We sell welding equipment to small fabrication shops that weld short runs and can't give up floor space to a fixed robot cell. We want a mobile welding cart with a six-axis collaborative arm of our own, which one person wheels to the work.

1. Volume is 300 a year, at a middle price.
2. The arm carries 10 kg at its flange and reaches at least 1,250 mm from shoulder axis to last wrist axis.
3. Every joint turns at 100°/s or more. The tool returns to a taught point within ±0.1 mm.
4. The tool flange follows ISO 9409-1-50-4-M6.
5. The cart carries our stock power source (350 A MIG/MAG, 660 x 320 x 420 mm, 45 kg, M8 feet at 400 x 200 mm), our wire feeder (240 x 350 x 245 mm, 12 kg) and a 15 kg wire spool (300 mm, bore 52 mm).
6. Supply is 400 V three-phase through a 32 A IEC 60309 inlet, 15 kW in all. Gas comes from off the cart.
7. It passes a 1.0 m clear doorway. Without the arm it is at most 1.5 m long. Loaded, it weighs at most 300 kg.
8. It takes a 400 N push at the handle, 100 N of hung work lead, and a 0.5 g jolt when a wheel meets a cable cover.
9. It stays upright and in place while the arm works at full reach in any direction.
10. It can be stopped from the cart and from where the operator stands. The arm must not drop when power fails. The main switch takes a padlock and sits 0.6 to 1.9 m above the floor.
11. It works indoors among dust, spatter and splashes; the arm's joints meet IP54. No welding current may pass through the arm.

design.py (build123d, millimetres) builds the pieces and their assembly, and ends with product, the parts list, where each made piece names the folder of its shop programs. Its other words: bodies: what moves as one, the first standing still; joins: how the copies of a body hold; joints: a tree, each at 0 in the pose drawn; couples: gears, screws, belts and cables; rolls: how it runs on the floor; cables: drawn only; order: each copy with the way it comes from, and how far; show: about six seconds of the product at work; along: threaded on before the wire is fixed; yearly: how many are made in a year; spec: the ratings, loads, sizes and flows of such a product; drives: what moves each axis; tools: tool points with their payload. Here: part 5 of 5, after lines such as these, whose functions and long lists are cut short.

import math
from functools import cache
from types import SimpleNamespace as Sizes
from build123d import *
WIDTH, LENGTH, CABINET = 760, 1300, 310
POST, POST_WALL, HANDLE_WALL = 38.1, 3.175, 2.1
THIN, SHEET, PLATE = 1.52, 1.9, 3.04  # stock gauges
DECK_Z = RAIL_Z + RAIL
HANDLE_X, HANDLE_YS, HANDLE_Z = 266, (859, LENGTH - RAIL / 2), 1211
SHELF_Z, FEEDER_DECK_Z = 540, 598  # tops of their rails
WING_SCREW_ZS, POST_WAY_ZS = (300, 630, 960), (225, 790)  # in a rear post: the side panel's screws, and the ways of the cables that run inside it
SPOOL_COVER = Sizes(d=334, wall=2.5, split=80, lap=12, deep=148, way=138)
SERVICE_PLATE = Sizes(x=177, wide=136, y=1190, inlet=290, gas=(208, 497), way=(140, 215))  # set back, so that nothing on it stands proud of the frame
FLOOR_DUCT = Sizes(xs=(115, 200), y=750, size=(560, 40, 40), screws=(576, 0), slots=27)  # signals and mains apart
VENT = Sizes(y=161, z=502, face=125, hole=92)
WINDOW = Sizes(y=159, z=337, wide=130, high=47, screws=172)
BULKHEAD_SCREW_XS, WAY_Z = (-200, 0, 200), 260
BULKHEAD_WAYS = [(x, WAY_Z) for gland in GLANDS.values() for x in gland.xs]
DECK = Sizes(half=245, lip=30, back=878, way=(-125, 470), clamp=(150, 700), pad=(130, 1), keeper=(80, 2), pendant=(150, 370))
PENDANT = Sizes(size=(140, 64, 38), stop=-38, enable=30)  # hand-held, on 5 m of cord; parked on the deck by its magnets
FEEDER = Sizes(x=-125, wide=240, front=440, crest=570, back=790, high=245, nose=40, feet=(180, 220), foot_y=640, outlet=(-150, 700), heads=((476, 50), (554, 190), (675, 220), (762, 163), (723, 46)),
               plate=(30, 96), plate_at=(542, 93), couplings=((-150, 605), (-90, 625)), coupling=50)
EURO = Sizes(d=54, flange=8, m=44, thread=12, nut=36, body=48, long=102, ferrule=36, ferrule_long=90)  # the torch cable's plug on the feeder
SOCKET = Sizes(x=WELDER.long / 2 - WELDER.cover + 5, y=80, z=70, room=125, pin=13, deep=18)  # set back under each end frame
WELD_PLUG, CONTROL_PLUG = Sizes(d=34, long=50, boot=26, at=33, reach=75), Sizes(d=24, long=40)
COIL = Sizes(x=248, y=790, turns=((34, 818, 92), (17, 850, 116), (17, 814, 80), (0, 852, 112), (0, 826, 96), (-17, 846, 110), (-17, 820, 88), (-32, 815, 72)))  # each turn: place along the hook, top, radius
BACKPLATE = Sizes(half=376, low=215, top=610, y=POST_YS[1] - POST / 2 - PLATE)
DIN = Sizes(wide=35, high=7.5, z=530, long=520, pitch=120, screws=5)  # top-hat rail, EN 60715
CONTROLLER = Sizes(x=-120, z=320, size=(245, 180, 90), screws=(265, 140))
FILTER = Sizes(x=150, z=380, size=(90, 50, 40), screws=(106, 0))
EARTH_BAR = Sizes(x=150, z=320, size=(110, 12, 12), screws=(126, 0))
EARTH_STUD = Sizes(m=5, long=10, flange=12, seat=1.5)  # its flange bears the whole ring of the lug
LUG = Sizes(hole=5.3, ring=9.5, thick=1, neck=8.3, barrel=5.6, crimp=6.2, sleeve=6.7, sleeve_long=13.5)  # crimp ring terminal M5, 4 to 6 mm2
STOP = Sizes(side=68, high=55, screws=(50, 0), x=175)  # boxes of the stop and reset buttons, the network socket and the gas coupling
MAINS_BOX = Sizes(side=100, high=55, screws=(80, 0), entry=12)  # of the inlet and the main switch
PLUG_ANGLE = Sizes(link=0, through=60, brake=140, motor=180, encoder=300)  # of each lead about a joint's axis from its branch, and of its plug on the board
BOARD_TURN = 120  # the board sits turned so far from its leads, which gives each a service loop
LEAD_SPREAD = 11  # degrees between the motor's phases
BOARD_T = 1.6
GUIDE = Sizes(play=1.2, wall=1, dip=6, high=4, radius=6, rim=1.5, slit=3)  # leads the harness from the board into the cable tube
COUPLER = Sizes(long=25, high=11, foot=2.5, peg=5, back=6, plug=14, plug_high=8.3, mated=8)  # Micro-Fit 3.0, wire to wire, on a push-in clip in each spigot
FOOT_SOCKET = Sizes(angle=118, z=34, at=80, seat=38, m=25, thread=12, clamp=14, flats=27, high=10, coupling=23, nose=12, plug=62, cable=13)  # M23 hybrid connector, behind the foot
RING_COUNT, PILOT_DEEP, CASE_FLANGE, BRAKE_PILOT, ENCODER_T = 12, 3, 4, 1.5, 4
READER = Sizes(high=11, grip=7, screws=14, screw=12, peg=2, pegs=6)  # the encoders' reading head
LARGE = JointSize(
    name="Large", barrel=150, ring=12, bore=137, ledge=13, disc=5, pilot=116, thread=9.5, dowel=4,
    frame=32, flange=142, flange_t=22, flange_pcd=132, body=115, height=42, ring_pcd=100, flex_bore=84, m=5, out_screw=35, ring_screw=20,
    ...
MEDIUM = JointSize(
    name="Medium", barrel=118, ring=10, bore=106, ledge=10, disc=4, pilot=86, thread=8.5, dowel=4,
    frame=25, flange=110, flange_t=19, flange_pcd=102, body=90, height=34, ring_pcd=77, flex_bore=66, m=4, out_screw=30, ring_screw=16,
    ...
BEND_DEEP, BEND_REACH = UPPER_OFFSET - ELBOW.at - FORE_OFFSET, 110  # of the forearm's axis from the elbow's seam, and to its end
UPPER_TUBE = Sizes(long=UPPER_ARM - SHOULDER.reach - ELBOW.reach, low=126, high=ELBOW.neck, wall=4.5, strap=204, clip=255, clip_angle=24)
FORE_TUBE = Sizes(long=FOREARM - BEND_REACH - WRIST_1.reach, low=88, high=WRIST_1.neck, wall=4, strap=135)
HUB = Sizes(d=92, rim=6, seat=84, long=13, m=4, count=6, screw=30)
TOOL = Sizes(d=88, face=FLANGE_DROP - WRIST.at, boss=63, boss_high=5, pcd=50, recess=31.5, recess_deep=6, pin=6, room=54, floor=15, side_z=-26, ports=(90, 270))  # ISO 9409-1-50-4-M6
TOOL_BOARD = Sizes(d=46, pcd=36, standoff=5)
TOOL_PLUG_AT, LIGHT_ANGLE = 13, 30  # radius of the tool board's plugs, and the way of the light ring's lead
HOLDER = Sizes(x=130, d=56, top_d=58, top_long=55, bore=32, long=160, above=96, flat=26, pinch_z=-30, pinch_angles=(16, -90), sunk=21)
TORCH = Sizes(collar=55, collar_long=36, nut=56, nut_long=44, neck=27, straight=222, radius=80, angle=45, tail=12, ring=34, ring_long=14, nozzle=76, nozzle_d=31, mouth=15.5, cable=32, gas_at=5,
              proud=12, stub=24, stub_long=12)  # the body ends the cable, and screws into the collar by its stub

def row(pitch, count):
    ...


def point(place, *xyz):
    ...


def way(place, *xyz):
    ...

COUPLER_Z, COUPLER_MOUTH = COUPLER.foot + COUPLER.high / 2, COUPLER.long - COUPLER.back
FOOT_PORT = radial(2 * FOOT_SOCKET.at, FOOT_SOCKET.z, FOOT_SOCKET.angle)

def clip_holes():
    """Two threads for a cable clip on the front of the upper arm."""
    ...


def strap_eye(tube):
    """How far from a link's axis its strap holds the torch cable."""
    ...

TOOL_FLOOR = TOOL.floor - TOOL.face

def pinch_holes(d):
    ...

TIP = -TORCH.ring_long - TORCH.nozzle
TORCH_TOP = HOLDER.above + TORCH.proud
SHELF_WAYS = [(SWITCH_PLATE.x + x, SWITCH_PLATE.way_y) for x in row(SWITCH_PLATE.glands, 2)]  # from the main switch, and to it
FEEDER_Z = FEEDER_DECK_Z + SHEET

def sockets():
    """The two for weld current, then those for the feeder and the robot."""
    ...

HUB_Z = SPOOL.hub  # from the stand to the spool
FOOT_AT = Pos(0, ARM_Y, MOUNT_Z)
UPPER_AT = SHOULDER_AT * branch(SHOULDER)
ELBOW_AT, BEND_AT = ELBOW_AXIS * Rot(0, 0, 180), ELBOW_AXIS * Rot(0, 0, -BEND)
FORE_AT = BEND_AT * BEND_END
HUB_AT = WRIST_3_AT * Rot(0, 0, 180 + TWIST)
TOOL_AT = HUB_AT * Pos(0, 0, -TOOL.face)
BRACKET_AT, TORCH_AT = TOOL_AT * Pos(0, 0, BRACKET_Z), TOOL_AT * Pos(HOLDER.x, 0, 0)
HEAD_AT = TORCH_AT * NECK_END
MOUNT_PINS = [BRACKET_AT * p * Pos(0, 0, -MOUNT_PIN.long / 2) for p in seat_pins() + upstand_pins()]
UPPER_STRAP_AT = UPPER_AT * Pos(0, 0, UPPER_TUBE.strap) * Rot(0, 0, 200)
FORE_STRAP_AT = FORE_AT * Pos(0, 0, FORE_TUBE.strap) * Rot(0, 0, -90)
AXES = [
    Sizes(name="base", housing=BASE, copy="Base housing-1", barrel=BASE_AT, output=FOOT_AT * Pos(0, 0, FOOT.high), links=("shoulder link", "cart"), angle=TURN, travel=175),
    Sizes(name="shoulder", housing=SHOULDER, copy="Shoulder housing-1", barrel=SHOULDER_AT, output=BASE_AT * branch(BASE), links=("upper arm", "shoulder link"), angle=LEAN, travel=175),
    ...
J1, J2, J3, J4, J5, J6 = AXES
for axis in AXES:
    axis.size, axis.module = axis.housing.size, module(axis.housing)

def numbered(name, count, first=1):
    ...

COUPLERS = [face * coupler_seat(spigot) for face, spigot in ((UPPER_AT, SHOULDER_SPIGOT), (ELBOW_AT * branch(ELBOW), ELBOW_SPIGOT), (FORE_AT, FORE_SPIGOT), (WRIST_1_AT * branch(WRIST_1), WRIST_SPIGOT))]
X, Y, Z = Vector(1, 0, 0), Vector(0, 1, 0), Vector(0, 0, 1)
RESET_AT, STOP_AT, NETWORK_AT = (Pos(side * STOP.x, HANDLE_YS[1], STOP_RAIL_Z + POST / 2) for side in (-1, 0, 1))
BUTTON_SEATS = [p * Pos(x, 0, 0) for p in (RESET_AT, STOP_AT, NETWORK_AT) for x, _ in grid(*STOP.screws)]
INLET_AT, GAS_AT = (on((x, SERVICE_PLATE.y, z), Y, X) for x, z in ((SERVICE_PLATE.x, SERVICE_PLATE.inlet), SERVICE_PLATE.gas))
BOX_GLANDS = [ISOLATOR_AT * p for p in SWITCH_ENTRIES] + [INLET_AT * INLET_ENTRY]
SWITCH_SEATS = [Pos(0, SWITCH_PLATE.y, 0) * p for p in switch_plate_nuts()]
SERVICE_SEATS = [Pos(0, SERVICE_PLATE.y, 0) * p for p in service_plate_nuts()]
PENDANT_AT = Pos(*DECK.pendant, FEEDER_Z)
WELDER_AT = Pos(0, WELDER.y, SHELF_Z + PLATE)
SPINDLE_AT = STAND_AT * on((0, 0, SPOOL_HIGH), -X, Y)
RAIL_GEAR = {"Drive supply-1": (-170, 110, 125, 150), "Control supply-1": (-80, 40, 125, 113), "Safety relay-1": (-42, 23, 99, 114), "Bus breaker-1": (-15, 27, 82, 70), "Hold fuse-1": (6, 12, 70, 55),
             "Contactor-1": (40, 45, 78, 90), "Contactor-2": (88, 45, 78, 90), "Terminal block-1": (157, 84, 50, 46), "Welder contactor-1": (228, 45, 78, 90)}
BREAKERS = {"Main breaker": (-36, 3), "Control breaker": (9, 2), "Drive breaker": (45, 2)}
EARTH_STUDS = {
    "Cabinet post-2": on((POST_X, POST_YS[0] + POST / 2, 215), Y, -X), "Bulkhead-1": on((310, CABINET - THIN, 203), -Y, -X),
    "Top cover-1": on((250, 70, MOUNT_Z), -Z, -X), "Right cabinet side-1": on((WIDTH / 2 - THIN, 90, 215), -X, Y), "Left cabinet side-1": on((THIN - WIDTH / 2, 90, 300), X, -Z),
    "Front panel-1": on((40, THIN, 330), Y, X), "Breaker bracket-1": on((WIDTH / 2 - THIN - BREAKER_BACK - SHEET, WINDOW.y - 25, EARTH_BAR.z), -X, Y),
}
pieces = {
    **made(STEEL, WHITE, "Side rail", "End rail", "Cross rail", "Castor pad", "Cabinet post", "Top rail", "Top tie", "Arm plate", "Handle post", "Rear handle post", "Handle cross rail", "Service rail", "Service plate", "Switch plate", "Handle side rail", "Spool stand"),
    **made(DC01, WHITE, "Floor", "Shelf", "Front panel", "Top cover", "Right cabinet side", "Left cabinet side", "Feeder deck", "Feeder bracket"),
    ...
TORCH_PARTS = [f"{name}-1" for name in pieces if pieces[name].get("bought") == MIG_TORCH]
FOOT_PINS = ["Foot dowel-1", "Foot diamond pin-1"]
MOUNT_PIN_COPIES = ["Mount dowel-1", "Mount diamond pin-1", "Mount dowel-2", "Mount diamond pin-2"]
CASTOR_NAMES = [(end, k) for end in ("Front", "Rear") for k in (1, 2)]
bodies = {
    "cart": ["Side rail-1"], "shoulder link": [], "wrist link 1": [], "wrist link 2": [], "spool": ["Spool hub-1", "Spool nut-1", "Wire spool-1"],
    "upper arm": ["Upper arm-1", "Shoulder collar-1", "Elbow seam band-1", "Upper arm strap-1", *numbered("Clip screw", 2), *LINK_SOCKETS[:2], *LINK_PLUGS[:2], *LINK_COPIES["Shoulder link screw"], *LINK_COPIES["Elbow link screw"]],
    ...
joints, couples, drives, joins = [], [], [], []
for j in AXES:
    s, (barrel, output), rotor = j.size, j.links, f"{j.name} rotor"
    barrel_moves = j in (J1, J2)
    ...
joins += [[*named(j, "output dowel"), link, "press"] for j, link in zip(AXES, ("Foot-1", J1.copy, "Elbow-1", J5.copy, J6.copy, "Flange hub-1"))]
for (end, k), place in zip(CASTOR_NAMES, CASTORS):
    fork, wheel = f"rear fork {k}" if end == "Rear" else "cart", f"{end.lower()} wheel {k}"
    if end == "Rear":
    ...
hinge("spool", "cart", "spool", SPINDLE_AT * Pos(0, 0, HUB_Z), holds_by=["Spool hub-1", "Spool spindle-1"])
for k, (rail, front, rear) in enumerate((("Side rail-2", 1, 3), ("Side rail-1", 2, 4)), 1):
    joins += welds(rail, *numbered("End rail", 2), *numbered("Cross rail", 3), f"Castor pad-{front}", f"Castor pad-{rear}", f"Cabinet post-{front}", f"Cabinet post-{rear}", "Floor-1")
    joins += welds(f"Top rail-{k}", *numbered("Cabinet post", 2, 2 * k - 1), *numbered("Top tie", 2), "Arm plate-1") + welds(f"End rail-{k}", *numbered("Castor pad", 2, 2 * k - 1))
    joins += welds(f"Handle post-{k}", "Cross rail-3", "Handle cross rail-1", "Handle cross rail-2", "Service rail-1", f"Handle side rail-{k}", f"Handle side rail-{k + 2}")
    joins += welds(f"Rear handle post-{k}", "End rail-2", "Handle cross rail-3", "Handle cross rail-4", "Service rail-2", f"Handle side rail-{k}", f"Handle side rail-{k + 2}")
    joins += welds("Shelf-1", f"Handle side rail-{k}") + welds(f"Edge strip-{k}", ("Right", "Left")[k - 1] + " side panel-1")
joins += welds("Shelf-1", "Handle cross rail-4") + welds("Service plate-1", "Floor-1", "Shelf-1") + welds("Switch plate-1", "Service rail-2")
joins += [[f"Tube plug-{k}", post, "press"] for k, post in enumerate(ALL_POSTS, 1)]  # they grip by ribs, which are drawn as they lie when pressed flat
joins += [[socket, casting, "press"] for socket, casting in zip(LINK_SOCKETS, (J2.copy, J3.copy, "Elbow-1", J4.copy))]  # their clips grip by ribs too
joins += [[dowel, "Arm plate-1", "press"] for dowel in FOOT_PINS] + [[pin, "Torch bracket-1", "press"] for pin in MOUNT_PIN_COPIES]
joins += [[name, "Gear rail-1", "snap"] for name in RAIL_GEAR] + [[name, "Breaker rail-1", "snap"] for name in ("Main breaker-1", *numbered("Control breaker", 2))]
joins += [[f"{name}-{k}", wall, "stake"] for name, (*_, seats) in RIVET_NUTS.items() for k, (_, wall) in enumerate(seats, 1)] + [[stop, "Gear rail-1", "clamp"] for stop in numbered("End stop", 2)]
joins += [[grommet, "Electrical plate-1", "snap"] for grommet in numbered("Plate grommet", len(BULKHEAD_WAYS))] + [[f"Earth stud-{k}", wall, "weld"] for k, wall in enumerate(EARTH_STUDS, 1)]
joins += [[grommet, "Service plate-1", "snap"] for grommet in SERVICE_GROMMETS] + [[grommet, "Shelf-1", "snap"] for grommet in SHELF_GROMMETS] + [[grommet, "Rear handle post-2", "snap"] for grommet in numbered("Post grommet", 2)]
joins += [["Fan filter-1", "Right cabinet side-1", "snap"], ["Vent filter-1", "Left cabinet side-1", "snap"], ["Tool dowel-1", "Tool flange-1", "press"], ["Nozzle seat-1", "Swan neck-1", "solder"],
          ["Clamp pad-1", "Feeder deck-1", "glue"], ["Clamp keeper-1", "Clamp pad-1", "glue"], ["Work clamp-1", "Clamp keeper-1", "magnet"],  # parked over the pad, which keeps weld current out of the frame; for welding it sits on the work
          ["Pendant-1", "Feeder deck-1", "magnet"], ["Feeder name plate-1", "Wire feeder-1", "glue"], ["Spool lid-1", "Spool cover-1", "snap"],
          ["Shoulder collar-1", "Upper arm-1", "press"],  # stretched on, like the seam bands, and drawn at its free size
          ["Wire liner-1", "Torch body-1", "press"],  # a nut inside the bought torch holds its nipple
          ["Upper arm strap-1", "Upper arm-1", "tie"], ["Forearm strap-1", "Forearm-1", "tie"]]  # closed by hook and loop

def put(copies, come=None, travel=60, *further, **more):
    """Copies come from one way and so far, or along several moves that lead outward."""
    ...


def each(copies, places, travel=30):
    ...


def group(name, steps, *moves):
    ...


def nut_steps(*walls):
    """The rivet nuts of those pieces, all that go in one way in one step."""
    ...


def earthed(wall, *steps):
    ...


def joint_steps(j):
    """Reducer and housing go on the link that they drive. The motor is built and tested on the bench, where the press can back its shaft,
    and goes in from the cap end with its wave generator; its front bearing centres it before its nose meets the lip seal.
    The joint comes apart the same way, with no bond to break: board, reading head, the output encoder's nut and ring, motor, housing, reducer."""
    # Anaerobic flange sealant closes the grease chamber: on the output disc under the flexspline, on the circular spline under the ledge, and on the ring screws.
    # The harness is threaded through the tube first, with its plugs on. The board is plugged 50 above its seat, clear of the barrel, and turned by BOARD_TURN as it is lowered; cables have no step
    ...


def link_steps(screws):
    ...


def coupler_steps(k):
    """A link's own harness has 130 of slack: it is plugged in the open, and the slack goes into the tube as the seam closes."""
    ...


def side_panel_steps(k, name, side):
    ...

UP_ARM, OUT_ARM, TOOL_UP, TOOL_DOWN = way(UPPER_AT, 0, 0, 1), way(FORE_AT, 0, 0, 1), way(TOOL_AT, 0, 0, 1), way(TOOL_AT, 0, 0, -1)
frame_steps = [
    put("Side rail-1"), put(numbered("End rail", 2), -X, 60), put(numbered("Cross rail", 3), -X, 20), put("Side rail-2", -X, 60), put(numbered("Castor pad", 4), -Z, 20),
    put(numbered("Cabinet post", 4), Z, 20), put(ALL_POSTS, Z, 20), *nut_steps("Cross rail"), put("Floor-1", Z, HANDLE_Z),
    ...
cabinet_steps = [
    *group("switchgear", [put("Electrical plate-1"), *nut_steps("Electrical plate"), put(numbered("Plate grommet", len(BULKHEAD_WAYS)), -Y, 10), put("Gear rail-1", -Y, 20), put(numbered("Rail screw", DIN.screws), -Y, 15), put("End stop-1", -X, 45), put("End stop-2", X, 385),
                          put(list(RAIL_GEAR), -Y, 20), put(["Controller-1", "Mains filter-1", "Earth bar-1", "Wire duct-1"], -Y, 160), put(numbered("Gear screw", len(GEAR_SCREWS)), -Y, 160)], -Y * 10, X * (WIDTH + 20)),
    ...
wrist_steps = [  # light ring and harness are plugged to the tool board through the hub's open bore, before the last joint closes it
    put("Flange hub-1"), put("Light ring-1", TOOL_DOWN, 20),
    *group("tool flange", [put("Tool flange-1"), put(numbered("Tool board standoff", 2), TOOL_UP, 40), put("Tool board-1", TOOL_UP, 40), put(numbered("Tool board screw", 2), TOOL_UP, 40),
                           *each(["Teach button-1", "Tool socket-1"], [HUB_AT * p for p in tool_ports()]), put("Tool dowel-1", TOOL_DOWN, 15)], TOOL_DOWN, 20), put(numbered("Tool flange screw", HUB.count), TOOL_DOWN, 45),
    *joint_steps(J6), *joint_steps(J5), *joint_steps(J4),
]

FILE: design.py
arm_steps = [
    put(FOOT_PINS, Z, 20), put("Foot-1", Z, 20), put(numbered("Foot bolt", 4), Z, 100), *each(["Foot socket-1", "Foot plug-1"], [FOOT_AT * FOOT_PORT] * 2, 45), *joint_steps(J1), *joint_steps(J2), *coupler_steps(0),
    put("Upper arm-1", UP_ARM, 45), *link_steps("Shoulder link screw"), put("Shoulder collar-1", UP_ARM, UPPER_TUBE.long + 10), *each(numbered("Clip screw", 2), [UPPER_AT * p for p in clip_holes()], 10),
    *group("elbow", [put("Elbow-1"), *joint_steps(J3), *coupler_steps(1)], UP_ARM, 45), *link_steps("Elbow link screw"), *coupler_steps(2), put("Forearm-1", OUT_ARM, 45), *link_steps("Forearm link screw"),
    *group("wrist", wrist_steps + coupler_steps(3), OUT_ARM, 45), *link_steps("Wrist link screw"), put(["Elbow seam band-1", "Forearm seam band-1", "Wrist seam band-1"], in_place="opened"),
    put("Insulating disc-1", TOOL_DOWN, 20), put(numbered("Insulator washer", 4), TOOL_DOWN, 15), put(numbered("Insulator screw", 4), TOOL_DOWN, 30),
    *group("torch mount", [put("Torch bracket-1"), *each(MOUNT_PIN_COPIES, MOUNT_PINS, 15), put("Torch holder-1", way(TOOL_AT, 1, 0, 0), 20), put(numbered("Holder screw", 2), way(TOOL_AT, -1, 0, 0), 25)], TOOL_DOWN, 20), put(numbered("Bracket washer", 4), TOOL_DOWN, 15), put(numbered("Bracket screw", 4), TOOL_DOWN, 35),
    # The cable's end is pushed down through the holder until the collar can be screwed on, then drawn back so that the collar's pin enters its hole
    put("Torch body-1", TOOL_UP, HOLDER.long + 20), put(TORCH_PARTS, TOOL_DOWN, HOLDER.long + 40), *each(["Front pinch screw-1", "Side pinch screw-1"], [TORCH_AT * p for p in pinch_holes(HOLDER.d)], 20), put(["Upper arm strap-1", "Forearm strap-1"], in_place="wound"),
]
equipment_steps = [
    put(["Power source case-1", *numbered("Power source end", 2)], X, WIDTH), *[put(numbered("Power source bolt", 2, first), -Z * 60, X * side * 300) for first, side in ((1, -1), (3, 1))],
    *group("spool", [put("Spool stand-1"), put(["Spool spindle-1", "Spool hub-1", "Spool cover-1"], Y, 20), put("Spindle screw-1", -Y, 30)], Z * 3, Y * 400), put(numbered("Stand bolt", 2), Z, 27),
    *group("feeder", [put("Feeder deck-1"), *nut_steps("Feeder deck"), put(["Wire feeder-1", "Feeder name plate-1", *numbered("Feeder coupling", 2)], Z, 20), put(numbered("Feeder screw", 4), -Z, 15), put("Feeder bracket-1", Z, 260), put(numbered("Feeder screw", 2, 5), Y, 15), put(numbered("Feeder bracket screw", 2), Z, 15)], Z * 110, -Y * 60, Z * 600),
    put(["Bulkhead screw-1", *numbered("Front deck screw", 2)], Y, 20), put(numbered("Rear deck screw", 2), Z * 300, -Y * 60, Z * 400), *[put(name, Z, 700) for name in ("Clamp pad-1", "Clamp keeper-1", "Work clamp-1")], put("Hook-1", -Y, 20), put(numbered("Hook screw", 2), -Y, 20),
    put(["Emergency stop box-1", "Emergency stop button-1"], Z, 20), put(["Reset box-1", "Reset button-1"], Z, 20), put("Network socket-1", Z, 20), put(numbered("Service screw", len(BUTTON_SEATS)), Z, 70),
    *group("main switch", [put(["Main switch-1", "Main switch handle-1"]), put(numbered("Box gland", 2), -Z, 15)], Y, 20), *group("inlet", [put("Mains inlet-1"), put("Box gland-3", Z, 15)], Y, 20), put("Gas inlet-1", Y, 20),
    put(numbered("Service screw", len(SERVICE_SEATS + SWITCH_SEATS), len(BUTTON_SEATS) + 1), Y, 70),
]
panel_steps = [
    *side_panel_steps(1, "Right side panel", 1), *side_panel_steps(2, "Left side panel", -1),
    *group("breakers", [*earthed("Right cabinet side-1"), *group("breaker rail", [*earthed("Breaker bracket-1"), *nut_steps("Breaker bracket"), put("Breaker rail-1", X, 80), put(numbered("Rail screw", 2, DIN.screws + 1), X, 80),
        put(["Main breaker-1", "Main breaker toggle-1"], X, 80), *[put([f"Control breaker-{k}", f"Control breaker toggle-{k}"], X, 80) for k in (1, 2)]], -X, 20),
        put(numbered("Window screw", 2), X, 15), put(["Fan filter-1", "Fan-1"], X, 80)], X, 80),
    *group("left side", earthed("Left cabinet side-1", put("Vent filter-1", -X, 50)), -X, 60), *group("front", earthed("Front panel-1"), -Y, 20),
    *[put(numbered(name, 4, first), come, 20) for first, come in ((1, -Y), (5, X), (9, -X)) for name in ("Panel washer", "Panel screw")],
]
loading_steps = [  # with everything else in place
    *[put(f"{plug}-{k}", X * side * (SOCKET.deep + 2), -Y * 420, Z * 500) for plug in ("Control plug", "Weld plug") for k, side in ((1, 1), (2, -1))],
    put(["Torch plug-1", "Torch plug ferrule-1"], Z, 30), put("Wire spool-1", Y, 200), put("Spool nut-1", Y, 80), put("Spool lid-1", Y, 120), put(["Pendant-1", "Pendant stop button-1"], Z, 120),
]


# ================================================================ cables
def cable(d, finish, *runs, radius=None):
    """A cable through corners, which are rounded; each run is a body and its corners."""
    corners = [(body, Vector(p)) for body, *points in runs for p in points]
    legs = [b - a for (_, a), (_, b) in zip(corners, corners[1:])]
    ways = [leg.normalized() for leg in legs]
    slopes = [0, *(math.tan(math.radians(a.get_angle(b)) / 2) for a, b in zip(ways, ways[1:])), 0]
    through = [(*corners[0], ways[0])]
    for k, (body, p) in enumerate(corners[1:-1], 1):
        fits = min(legs[i].length / (slopes[i] + slopes[i + 1] + 1e-6) for i in (k - 1, k))
        cut = min(radius or 4 * d, fits) * slopes[k]
        through += [(body, p - ways[k - 1] * cut, ways[k - 1]), (body, p + ways[k] * cut, ways[k])]
    through.append((*corners[-1], ways[-1]))
    through = [a for a, b in zip(through, through[1:]) if (b[1] - a[1]).length > d / 2] + through[-1:]
    return {"d": d, "finish": finish, "through": [[body, [round(v, 2) for v in p], [round(v, 4) for v in w]] for body, p, w in through]}


BLACK, EARTH, ORANGE_WIRE = "black rubber", "#8fae2c plastic", "#d06a1c plastic"
CRIMP, SIGNAL_PLUG, LINK_PLUG = 5, 8, 17.6  # from the board's face: where a lead ends in its contact, and where it leaves a JST PH or a Micro-Fit plug
LOOP_STEPS, TOOL_STRAND = 6, 1.6


def in_joint(j, *corners):
    """Corners (angle, radius, z) about a joint's axis."""
    return (j.links[0], *[point(j.barrel * Rot(0, 0, angle), r, 0, z) for angle, r, z in corners])


def service_loop(start, end, r, z0, z1):
    """Corners of a lead that winds round the motor from one angle to another, without its two ends."""
    step = (end - start) / LOOP_STEPS
    return [(start + k * step, r / math.cos(math.radians(step / 2)), z0 + (z1 - z0) * k / LOOP_STEPS) for k in range(1, LOOP_STEPS)]


def bore_run(j, plug):
    """From a plug on top of a driver board, round to its tie, over the guide and down the hollow axis."""
    s, board = j.size, j.barrel * Rot(0, 0, PLUG_ANGLE.through + BOARD_TURN)
    along, across, _ = s.onward[plug]
    low, z = s.z_board + BOARD_T + s.harness / 2 + 0.4, s.z_board + BOARD_T + GUIDE.high + s.harness / 2 + 0.3
    out = [(along, across - math.copysign(CRIMP, across), low), (along, 0, z)] if across else [(along - CRIMP, 0, low)]
    corners = [*out, (s.tie_at, 0, z), (0, 0, z), *[(0, 0, s.z_head * k / 4) for k in (4, 3, 2, 1)], (0, 0, -PILOT_DEEP)]
    return (j.links[0], *[point(board, *corner) for corner in corners])


def socket_run(body, k, straight):
    """Into the back of a link's socket."""
    return (body, *[point(COUPLERS[k], -COUPLER.back - x, 0, COUPLER_Z) for x in (straight, 0)])


def link_run(body, k, swing):
    """From plug to plug through a link's tube; its slack lies in a slow coil."""
    a, b = ([Vector(point(place, COUPLER_MOUTH - COUPLER.mated + COUPLER.plug + x, 0, COUPLER_Z)) for x in (0, 25)] for place in COUPLERS[k:k + 2])
    at, tube = (FORE_AT, FORE_TUBE) if k else (UPPER_AT, UPPER_TUBE)
    return (body, *a, *[point(at * Rot(0, 0, 90 + 90 * n), swing, 0, 85 + (tube.long - 170) * n / 8) for n in range(9)], *b[::-1])


def branch_run(j):
    """From the plug under a driver board, round the motor, to the middle of the housing's branch."""
    s, angle, beside = j.size, PLUG_ANGLE.link + BOARD_TURN, (j.size.case + j.size.bore) / 4
    z = s.z_board - LINK_PLUG
    return in_joint(j, (angle, s.plug_at, s.z_board - CRIMP), (angle, s.plug_at, z), (angle - 2, beside - 1, s.z_brake + 3), *service_loop(angle - 12, PLUG_ANGLE.link, beside, s.z_brake + 1, j.housing.at)[:-1], (PLUG_ANGLE.link + 30, beside + 0.5, j.housing.at),
                    (PLUG_ANGLE.link, beside + 1.5, j.housing.at))


def back(run):
    return (run[0], *run[:0:-1])


def harness(d, *runs, through=None):
    """Three loose strands, side by side; in the hollow axis of the joint that they pass through, they bow out and wind half a turn."""
    middle, strands, side, lay = cable(d, BLACK, *runs, radius=20 * d)["through"], [[], [], []], Vector(1, 2, 3), 0
    for body, p, along in middle:
        p, along, r = Vector(p), Vector(along), 0.6 * d
        side = (side - along * side.dot(along)).normalized()
        at = (through.barrel.inverse() * Pos(p)).position if through else Vector(0, 0, -1)
        if math.hypot(at.X, at.Y) < 0.1 and 1 < at.Z < through.size.z_head - 1:
            r, lay = min(through.size.tube_bore / 2 - d / 2 - 1, through.size.z_head / 24), lay + 60
        for k, strand in enumerate(strands):
            strand.append([body, [round(v, 2) for v in p + side.rotate(Axis((0, 0, 0), along), lay + 120 * k) * r], [round(v, 4) for v in along]])
    return [{"d": d, "finish": colour, "through": strand} for colour, strand in zip(("red plastic", "black plastic", "grey plastic"), strands)]


def joint_harness(j, *runs):
    """Along those runs and up a joint's hollow axis: the motor bus goes to the first of its board's onward plugs, hold rail and CAN to the last."""
    power, signals = (harness(j.size.strand, *runs, back(bore_run(j, plug)), through=j) for plug in (0, -1))
    return power[:2] + signals[2:]


def joint_leads(j):
    s, leads = j.size, []
    wall, plug, motor = (s.bore - s.wire) / 2 - 1.4, s.z_board - CRIMP, PLUG_ANGLE.motor + BOARD_TURN
    for k, colour in zip((-1, 0, 1), ("red plastic", "yellow plastic", "blue plastic")):
        for tier in row(1, s.leads):
            start, z, under = PLUG_ANGLE.motor + k * LEAD_SPREAD, s.z_leads + tier * s.wire, s.z_brake + 4 - k * s.wire
            pin = (j.links[0], *[point(j.barrel * Rot(0, 0, motor), s.plug_at - tier * s.pin_pitch, k * s.pin_pitch, height) for height in (under, plug)])
            leads.append(cable(s.wire, colour, in_joint(j, (start, s.stator / 2 - s.rim, z), (start, wall, z), *service_loop(start, motor - 8, wall, z, under + 2)), pin, radius=3.2 * s.wire))
    low, brake, encoder = s.z_board - SIGNAL_PLUG - 8, PLUG_ANGLE.brake + BOARD_TURN, PLUG_ANGLE.encoder + BOARD_TURN
    for side in (-1.5, 1.5):
        start, z = PLUG_ANGLE.brake + side, s.z_brake + 8 + side / 2
        leads.append(cable(1.3, "white plastic", in_joint(j, (start, s.brake / 2, z), (start, s.brake / 2 + 5, z), *service_loop(start, brake, s.brake / 2 + 5, z, low), (brake + side, s.plug_at, low), (brake + side, s.plug_at, plug))))
    head = (j.links[0], *[point(j.barrel * Rot(0, 0, PLUG_ANGLE.encoder), s.encoder / 2 + 8, READER.screws / 2 + y, s.z_head + 4) for y in (3.5, 6)])
    return [*leads, cable(2, "grey plastic", head, in_joint(j, *service_loop(PLUG_ANGLE.encoder + 30, encoder, s.plug_at, s.z_head + 4, low), (encoder, s.plug_at, low), (encoder, s.plug_at, plug)))]


def in_tool(angle, *corners, aside=0):
    return ("tool", *[point(HUB_AT * Rot(0, 0, angle), r, aside, z) for r, z in corners])


def port_wire(angle, aside):
    return cable(0.9, "grey plastic", in_tool(angle, (TOOL.d / 2 - 19, TOOL.side_z), (23.8, TOOL.side_z + 1), (21.5, BOARD_TOP + 9), (TOOL_PLUG_AT, BOARD_TOP + 9), (TOOL_PLUG_AT, BOARD_TOP), aside=aside))


def through_strap(body, at, tube, *zs):
    return (body, *[point(at, strap_eye(tube), 0, z) for z in zs])


def coil():
    """The work lead, hung on its hook in turns."""
    steps = [(a, b, k / 8) for a, b in zip(COIL.turns, COIL.turns[1:]) for k in range(8)]
    blended = [(*(u + (v - u) * t for u, v in zip(a, b)), 2 * math.pi * t) for a, b, t in steps]
    return [(COIL.x - r * math.sin(turn), COIL.y + y, top - r + r * math.cos(turn)) for y, top, r, turn in blended][:-5]


def terminal(name, side, along=0):
    """Where a wire enters a unit on the gear rail, from below (-1) or above (1)."""
    x, _, high, deep = RAIL_GEAR[name]
    return Vector(x + along, BACKPLATE.y - DIN.high - deep + 22, DIN.z + side * high / 2)


def pole(name, side):
    return Vector(WIDTH / 2 - 35, WINDOW.y + BREAKERS[name][0], WINDOW.z + side * 41)


def jumper(d, finish, a, b, z):
    """A wire that leaves two terminals upright and runs between them at that height."""
    return cable(d, finish, ("cart", a, (a.X, a.Y, z), (b.X, b.Y, z), b))


def in_cart(d, finish, *corners, radius=None):
    return cable(d, finish, ("cart", *corners), radius=radius)


def earth_wire(k, *corners):
    """From its way on the earth bar."""
    x = EARTH_BAR.x + (k - 5.5) * EARTH_BAR.size[0] / 12
    return in_cart(4, EARTH, (x, EARTH_Y, EARTH_BAR.z), (x, EARTH_Y - 30, EARTH_BAR.z), *corners)


def at_foot(out):
    return point(FOOT_AT * FOOT_PORT, 0, 0, out)


def at_stud(wall):
    return [point(EARTH_STUDS[wall], LUG.neck + LUG.crimp + straight, 0, EARTH_STUD.seat + LUG.barrel / 2) for straight in (35, -1)]


BOARD_TOP = TOOL_FLOOR + TOOL_BOARD.standoff + BOARD_T + CRIMP
CONTROLLER_TOP = CONTROLLER.z + CONTROLLER.size[1] / 2
FILTER_Y, EARTH_Y = BACKPLATE.y - FILTER.size[2] / 2, BACKPLATE.y - EARTH_BAR.size[2]
SIGNAL_WAY, STOP_WAY, NETWORK_WAY, PENDANT_WAY, MAINS_WAY, WELDER_WAY, ARM_WAY = (Vector(x, 0, z) for x, z in BULKHEAD_WAYS)
FEEDER_SIDE, FEEDER_TOP = FEEDER.x - FEEDER.wide / 2, FEEDER_Z + FEEDER.high
WORK_PLUG, FEEDER_PLUG = (Vector(point(WELDER_AT * p, WELD_PLUG.reach, 0, WELD_PLUG.at)) for p in sockets()[:2])
ROBOT_PORT, FEEDER_PORT = (Vector(point(WELDER_AT * p, 0, 0, CONTROL_PLUG.long)) for p in sockets()[2:])
WELDER_INLET = Vector(point(WELDER_AT, SOCKET.x, 0, 40))
GAS, CONDUIT = Vector(point(GAS_AT, 0, 0, 3)), Vector(point(SPINDLE_AT, -30, SPOOL_COVER.way, HUB_Z + 30))
MAINS_END, WELDER_END = pole("Main breaker", -1) - Z * 56, Vector(WELDER_WAY.X, 100, 400)  # where their earth cores leave the sheaths
CONTROLLER_SIDE = CONTROLLER.x + CONTROLLER.size[0] / 2
SIGNAL_DUCT, MAINS_DUCT = FLOOR_DUCT.xs


def floor_run(x, z=14):
    """Forward through a duct on the floor, with room to bend at each end."""
    return [(x, FLOOR_DUCT.y + end * (FLOOR_DUCT.size[0] / 2 + 45), DECK_Z + SHEET + z) for end in (1, -1)]


def switch_run(k):
    """From a gland of the main switch down to its grommet in the shelf."""
    return [*[point(BOX_GLANDS[k], 0, 0, out) for out in (-MAINS_BOX.entry, 58)], (*SHELF_WAYS[k], SHELF_Z + 50)]

def post_run(box, aside, *corners):
    """From a box on the rear rail, in front of the switch plate, down inside the right post, through the service plate and along the floor."""
    start, y, (low, high), (x, z) = Vector(point(box, 0, 7 - STOP.side / 2, 0)), HANDLE_YS[1] + aside, POST_WAY_ZS, SERVICE_PLATE.way
    return [start, start - Z * 60, *corners, (HANDLE_X - POST, y, high), (HANDLE_X - 2, y, high), (HANDLE_X - 2, y, low), (x + aside, y, low - 4), (x + aside, SERVICE_PLATE.y + 25, z), (x + aside, SERVICE_PLATE.y - 45, z),
            *floor_run(SIGNAL_DUCT + 2 * aside + 4)]


def pendant_cord():
    x, y, z = DECK.pendant[0] + 20, DECK.pendant[1] + 125, FEEDER_Z + 4
    turns = [(x + 55 * math.cos(k * math.pi / 4), y + 55 * math.sin(k * math.pi / 4), z + 0.8 * k) for k in range(24)]
    return [point(PENDANT_AT, 50, PENDANT.size[1] / 2, 15), point(PENDANT_AT, 50, 60, 12), *turns, (PENDANT_WAY.X, y, z + 20), (PENDANT_WAY.X, y - 20, WAY_Z)]


# Supply rails
#   400 V three-phase, 32 A   mains inlet, lockable main switch, main breaker; from its load side the welder contactor and the power source
#   230 V, 10 A               from the main breaker's load side, on 6 mm2: drive breaker, mains filter, drive supply; control breaker, control supply
#   48 V motor bus, 20 A      (30 A peak) drive supply, bus breaker, both contactors, controller with its chopper, arm cable, foot socket, then from board to board:
#                             four cores and contacts a pole as far as the elbow, whose board has a 12 A fuse; two cores a pole from there, and XT30 plugs (15 A) out of each wrist board
#   48 V hold rail, 2 A       drive supply, 3.15 A fuse, the second pole of both contactors, which nothing bridges, and a core of its own to every board. It alone feeds
#                             brake coils, gate drivers, logic and tool board, and no motor can feed it
#   24 V, 5 A                 control supply to controller, safety relay and fan
#   12 V and 3.3 V            made from the hold rail on each board, for gates, light ring and tool socket, and for encoders and logic
# Loads
#   motor of each joint       the bridge on its driver board. Large: 23 A at peak on two leads and Mini-Fit HCS contacts (13 A each) a phase;
#                             medium: 16 A on two leads and Micro-Fit contacts (8.5 A each); small: 5 A on one
#   brake of each joint       two switches in series on its driver board, brake lead. The joint's processor closes one, on the controller's command over CAN, once the motor holds the load;
#                             the board's own motor bus closes the other, above about 37 V. So the brake falls in when the command, the motor bus or the hold rail is lost, also behind
#                             a blown elbow fuse, and stays in until it is commanded anew
#   two encoders a joint      the SPI port of its driver board, encoder lead
#   teach button, light ring and tool socket: the tool board, by two, three and four wires
#   stop buttons              on the rear rail and on the pendant, in series, on two channels to the safety relay. At once it drops the welder contactor, opens the
#                             power source's weld enable and has the controller brake the arm; after 0.3 s it drops both 48 V contactors, one on each channel
#   bus breaker               its auxiliary switch lies in both stop channels: tripped or switched off, it stops the station as the buttons do
#   reset button              through the stop station and the mirror contacts of all three contactors, so that a welded one bars the restart
#   enabling switch           on the pendant, to the controller; it is held for hand guiding, in which the motors carry the arm's weight. No brake can be lifted electrically in a stop:
#                             a person is freed by rolling the cart away, or by hand guiding after a reset; a single joint, by the release screws of its brake
#   teach tablet              the network socket, by Ethernet to the controller
#   fan                       24 V from the terminal block
#   wire feeder, gas valve    the power source, feeder control cable; weld current runs to feeder and torch, and back by the work lead
# The arm cable is a jacketed, screened hybrid (2 x 4 mm2, hold rail, earth, a screened twisted CAN pair), gripped by its gland in the bulkhead and by its plug; its earth core bonds the foot.
# Inside the arm's metal shell, fine-stranded FEP cores, 1.5 across at most, lie in three strands (plus, return, hold rail with the twisted CAN pair)
# that wind round each other as a joint turns; a tie on the board, and the loop or clamp at the far end, keep the twist from the crimps.
cables = [
    in_cart(FOOT_SOCKET.cable, BLACK, (CONTROLLER.x - CONTROLLER.size[0] / 2, 215, WAY_Z), ARM_WAY + Y * 215, ARM_WAY + Y * 390, (ARM_WAY.X, 390, 610), (-125, 390, 610), at_foot(FOOT_SOCKET.high + FOOT_SOCKET.plug + 60), at_foot(FOOT_SOCKET.high + FOOT_SOCKET.plug)),
    *joint_harness(J1, ("cart", at_foot(-FOOT_SOCKET.thread), at_foot(-FOOT_SOCKET.at))), *joint_harness(J2, branch_run(J1)),
    *harness(LARGE.strand, branch_run(J2), socket_run("upper arm", 0, 24)), *harness(LARGE.strand, link_run("upper arm", 0, 42)), *harness(LARGE.strand, branch_run(J3), socket_run("upper arm", 1, 20)),
    *joint_harness(J3, back(socket_run("forearm", 2, 40)), ("forearm", point(BEND_AT, 0, 0, -BEND_DEEP))), *harness(MEDIUM.strand, link_run("forearm", 2, 36)), *harness(MEDIUM.strand, branch_run(J4), socket_run("forearm", 3, 21)),
    *joint_harness(J4, branch_run(J5)), *joint_harness(J5, branch_run(J6)), *harness(TOOL_STRAND, bore_run(J6, -1), in_tool(0, (0, BOARD_TOP)), through=J6),
    *[lead for j in AXES for lead in joint_leads(j)],
    *[port_wire(angle, k - (wires - 1) / 2) for angle, wires in zip(TOOL.ports, (2, 4)) for k in range(wires)],
    *[cable(0.9, "grey plastic", in_tool(LIGHT_ANGLE, (HUB.seat / 2, -9), (TOOL_PLUG_AT, -9), (TOOL_PLUG_AT, BOARD_TOP), aside=aside)) for aside in (-0.95, 0, 0.95)],
    # Torch cable: weld current, wire and gas
    cable(TORCH.cable, BLACK, ("tool", point(TORCH_AT, 0, 0, TORCH_TOP), point(TORCH_AT, 0, 0, HOLDER.above + 112)), ("wrist link 1", (-128, -70, 1630)),
          through_strap("forearm", FORE_STRAP_AT, FORE_TUBE, 110, -70), ("forearm", (-52, 690, 1500)), ("upper arm", (-58, 640, 1330), (-66, 500, 1240)),
          through_strap("upper arm", UPPER_STRAP_AT, UPPER_TUBE, 90, -70), ("cart", (-70, 330, 720), (72, 470, 660), (92, 660, 930), (30, 690, 1115), (*FEEDER.outlet, 1232), (*FEEDER.outlet, FEEDER_TOP + EURO.flange + EURO.long)), radius=150),
    *[in_cart(7, "#d6d6a4 plastic", (x, y, FEEDER_TOP + FEEDER.coupling), (x, y, 965), (x, 480, 965), (x, 480, 840), (x, FEEDER.crest - 8, FEEDER_TOP - 14), radius=70) for x, y in FEEDER.couplings],  # the feeder's own hoses to its couplings
    in_cart(16, BLACK, WORK_PLUG, (WORK_PLUG.X, COIL.y + 38, WORK_PLUG.Z), (WORK_PLUG.X + 30, COIL.y + 34, 790), *coil(), (DECK.clamp[0] + 10, COIL.y - 10, FEEDER_Z + 47), (DECK.clamp[0], DECK.clamp[1] + 8, FEEDER_Z + 47), radius=130),
    in_cart(16, "#a82820 plastic", FEEDER_PLUG, (FEEDER_PLUG.X, 740, 640), (FEEDER_SIDE, 740, 640)),
    in_cart(9, BLACK, FEEDER_PORT, FEEDER_PORT - X * 32, (FEEDER_PORT.X - 32, 700, 665), (FEEDER_SIDE, 700, 665)),
    in_cart(10, "#22305a plastic", GAS, GAS - Y * 90, (GAS.X, 1000, 430), (-100, 790, 425), (-300, 660, 450), (-300, 660, 640), (FEEDER_SIDE, 660, 640)),
    in_cart(6, BLACK, CONDUIT, (-335, CONDUIT.Y, CONDUIT.Z), (-335, 740, CONDUIT.Z), (*DECK.way, CONDUIT.Z + 40), (*DECK.way, FEEDER_Z), radius=150),
    # Mains
    in_cart(16, BLACK, *switch_run(1), (*SHELF_WAYS[1], 490), *[point(BOX_GLANDS[2], 0, 0, out) for out in (70, -MAINS_BOX.entry)]),
    in_cart(16, BLACK, *switch_run(0), (*SHELF_WAYS[0], 485), (SHELF_WAYS[0][0], 1160, 455), (MAINS_DUCT - 9, 1160, 370), (MAINS_DUCT - 9, 1160, DECK_Z + SHEET + 14), *floor_run(MAINS_DUCT - 9),
            MAINS_WAY + Y * 365, MAINS_WAY + Y * 220, (MAINS_WAY.X, MAINS_END.Y, MAINS_END.Z), MAINS_END, pole("Main breaker", -1)),
    jumper(14, BLACK, pole("Main breaker", 1), terminal("Welder contactor-1", -1), 432),
    in_cart(14, BLACK, terminal("Welder contactor-1", 1), terminal("Welder contactor-1", 1) + Z * 55, (WELDER_END.X, WELDER_END.Y, 624), WELDER_WAY + Y * WELDER_END.Y, WELDER_WAY + Y * 365, *floor_run(MAINS_DUCT + 9)[::-1],
            (345, 1100, 300), (345, WELDER_INLET.Y, WELDER_INLET.Z), WELDER_INLET),
    *[jumper(4.5, colour, pole(a, 1) + Y * 14 + X * x, pole(b, 1) + X * x, 400) for a, b in (("Main breaker", "Control breaker"), ("Main breaker", "Drive breaker")) for x, colour in ((8, "brown plastic"), (14, "blue plastic"))],
    in_cart(7, "grey plastic", pole("Drive breaker", -1), pole("Drive breaker", -1) - Z * 30, (290, 215, 266), (270, FILTER_Y, 400), (FILTER.x + FILTER.size[0] / 2, FILTER_Y, 400)),
    in_cart(7, "grey plastic", (FILTER.x - FILTER.size[0] / 2, FILTER_Y, 390), (70, FILTER_Y, 390), (70, 150, 420), terminal("Drive supply-1", -1, -30) - Z * 45, terminal("Drive supply-1", -1, -30)),
    in_cart(7, "grey plastic", pole("Control breaker", -1), pole("Control breaker", -1) - Z * 30, (280, 160, 266), (260, 140, 430), terminal("Control supply-1", -1, -8) - Z * 38, terminal("Control supply-1", -1, -8)),
    # Protective earth; the bar is screwed to the bare electrical plate, and the wires to the panels have slack, so that these come off
    earth_wire(0, (60, 170, 290), (-200, 150, 225), (-330, 90, 215), *at_stud("Left cabinet side-1")), earth_wire(1, (60, 130, 380), (130, 60, 400), (140, 25, 335), *at_stud("Front panel-1")),
    earth_wire(2, (90, 140, 400), terminal("Drive supply-1", -1, -15) - Z * 35, terminal("Drive supply-1", -1, -15)), earth_wire(3, (100, 175, 425), terminal("Control supply-1", -1, 8) - Z * 30, terminal("Control supply-1", -1, 8)),
    earth_wire(4, (150, 120, 380), (170, 70, 600), *at_stud("Top cover-1")), earth_wire(5, (170, 130, 380), WELDER_END - X * 7), earth_wire(6, (200, 180, 300), MAINS_END - X * 70),
    earth_wire(7, (200, 80, 290), (290, 70, 215), *at_stud("Cabinet post-2")), earth_wire(8, (260, 190, 290), (330, 180, 215), *at_stud("Right cabinet side-1")),
    earth_wire(9, (200, 215, 290), (200, 225, 203), (225, 300, 203), *at_stud("Bulkhead-1")), earth_wire(10, (230, 205, EARTH_BAR.z), (314, 205, EARTH_BAR.z), *at_stud("Breaker bracket-1")),
    # 48 V, 24 V and signals
    jumper(7, ORANGE_WIRE, terminal("Drive supply-1", 1, 30), terminal("Bus breaker-1", 1), 620), jumper(7, ORANGE_WIRE, terminal("Bus breaker-1", -1), terminal("Contactor-1", -1, 10), 462),
    jumper(3, ORANGE_WIRE, terminal("Drive supply-1", 1, 42), terminal("Hold fuse-1", 1), 608), jumper(3, ORANGE_WIRE, terminal("Hold fuse-1", -1), terminal("Contactor-1", -1, -4), 476),
    jumper(8, ORANGE_WIRE, terminal("Contactor-1", 1, 6), terminal("Contactor-2", 1, 10), 600),
    in_cart(8, ORANGE_WIRE, terminal("Contactor-2", -1, 10), terminal("Contactor-2", -1, 10) - Z * 110, (CONTROLLER_SIDE, terminal("Contactor-2", -1).Y, terminal("Contactor-2", -1).Z - 110)),
    jumper(5, "blue plastic", terminal("Control supply-1", 1), terminal("Terminal block-1", 1, -30), 632), jumper(4, "blue plastic", terminal("Safety relay-1", 1, -5), terminal("Terminal block-1", 1, -10), 614),
    *[jumper(4, "yellow plastic", terminal("Safety relay-1", -1, 8 - 3 * k), terminal(name, -1, -15), 462 - 5 * k) for k, name in enumerate(("Contactor-1", "Contactor-2", "Welder contactor-1"))],  # coil and mirror contact
    in_cart(3, "yellow plastic", terminal("Safety relay-1", -1, 8) + Y * 12, terminal("Safety relay-1", -1, 8) + Y * 12 - Z * 55, (SIGNAL_WAY.X, 200, 425), SIGNAL_WAY + Y * 235 + Z * 3.5),  # weld enable, in the power source's cable
    jumper(4, "yellow plastic", terminal("Bus breaker-1", 1, -9) + Y * 25, terminal("Safety relay-1", 1) + Y * 45, 600),  # the auxiliary switch, in both stop channels
    jumper(4, "yellow plastic", terminal("Safety relay-1", 1, 5), terminal("Terminal block-1", 1, 5), 604),  # to the pendant's stop
    in_cart(7, "yellow plastic", *pendant_cord(), PENDANT_WAY + Y * 215, (PENDANT_WAY.X - 20, 215, 420), terminal("Terminal block-1", -1, 30) + Vector(0, -12, -40), terminal("Terminal block-1", -1, 30) - Y * 12),
    in_cart(5, "blue plastic", terminal("Terminal block-1", -1, -30), (127, 205, 470), (100, 205, 350), (CONTROLLER_SIDE, 205, 350)),
    in_cart(4, "yellow plastic", terminal("Safety relay-1", -1, -5), terminal("Safety relay-1", -1, -5) - Z * 20, (-35, 200, 435), (-35, 200, CONTROLLER_TOP)),
    *[in_cart(2, colour, terminal("Terminal block-1", 1, 30 + k), terminal("Terminal block-1", 1, 30 + k) + Z * (30 - k), (WIDTH / 2 - 52 - k, VENT.y + 38, 585 - k), (WIDTH / 2 - 52 - k, VENT.y + 38, VENT.z + 45))
      for k, colour in ((0, "red plastic"), (6, "blue plastic"))],
    in_cart(6, "yellow plastic", *post_run(STOP_AT, -3.2, (200, 1238, 792)), STOP_WAY + Y * 365, STOP_WAY + Y * 140, (-42, 140, 420), terminal("Safety relay-1", -1) - Y * 12 - Z * 30, terminal("Safety relay-1", -1) - Y * 12),
    in_cart(5, "yellow plastic", point(RESET_AT, STOP.side / 2, -18, 8), point(STOP_AT, -STOP.side / 2, -18, 8)),
    in_cart(6, "#6a4a9c plastic", *post_run(NETWORK_AT, 3.2, (198, 1256, 798)), NETWORK_WAY + Y * 365, NETWORK_WAY + Y * 195, (CONTROLLER_SIDE, 195, 290)),
    in_cart(7, "grey plastic", (CONTROLLER_SIDE, 215, WAY_Z), SIGNAL_WAY + Y * 215, SIGNAL_WAY + Y * 365, *floor_run(SIGNAL_DUCT - 11, 24)[::-1], (200, 1130, 330), (360, ROBOT_PORT.Y, 400), ROBOT_PORT + X * 30, ROBOT_PORT),
]

WELD_JOB = [((-11, -34, 9, -25, 4, -97), 1, False), ((-10, -37, 0, -38, 4, -99), 0.4, False), ((-8, -55, 23, -32, 4, -101), 0.7, True), ((-7, -56, 24, -31, 4, 9), 0.4, True), ((8, -53, 21, -33, 4, -7), 0.6, True),
            ((23, -56, 24, -31, 4, -22), 0.6, True), ((24, -55, 23, -32, 4, 88), 0.4, True), ((32, -37, 0, -38, 4, 79), 0.7, True), ((34, -34, 9, -25, 4, 78), 0.4, False), ((0, 0, 0, 0, 0, 0), 1, False)]

product = {
    "name": "Mobile cobot welding cart",
    "yearly": 300,
    "pieces": pieces,
    "bodies": bodies,
    "joins": joins,
    "joints": joints,
    "couples": couples,
    "drives": drives,
    "tools": [{"on": "Tool flange-1", "at": point(TOOL_AT), "payload_kg": 10}],  # the arm's rating; torch and mount take 3 kg of it
    "rolls": {"along": [0, 1, 0], "wheels": [[f"{end.lower()} wheel {k}", f"{end} castor wheel-{k}"] for end, k in CASTOR_NAMES]},
    "cables": cables,
    "order": frame_steps + cabinet_steps + equipment_steps + arm_steps + panel_steps + loading_steps,
    "show": [{"move": dict(zip((j.name for j in AXES), angles)), "seconds": seconds, "steady": welding} for angles, seconds, welding in WELD_JOB],
    "spec": {"grams": 250000, "volts": 400, "watts": 15000, "mates": [["Tool flange-1", "PCD 50"]],
             "loads": [{"on": "Hook-1", "newtons": 100}, {"on": "Handle cross rail-3", "newtons": 400, "way": [0, -1, 0]}],
             "flows": [{"of": "argon", "bar": 0.3, "in": point(TORCH_AT, TORCH.gas_at, 0, TORCH_TOP - 8), "out": point(HEAD_AT, 7.3, 0, TIP + 14), "bore": 0.8}]},
}
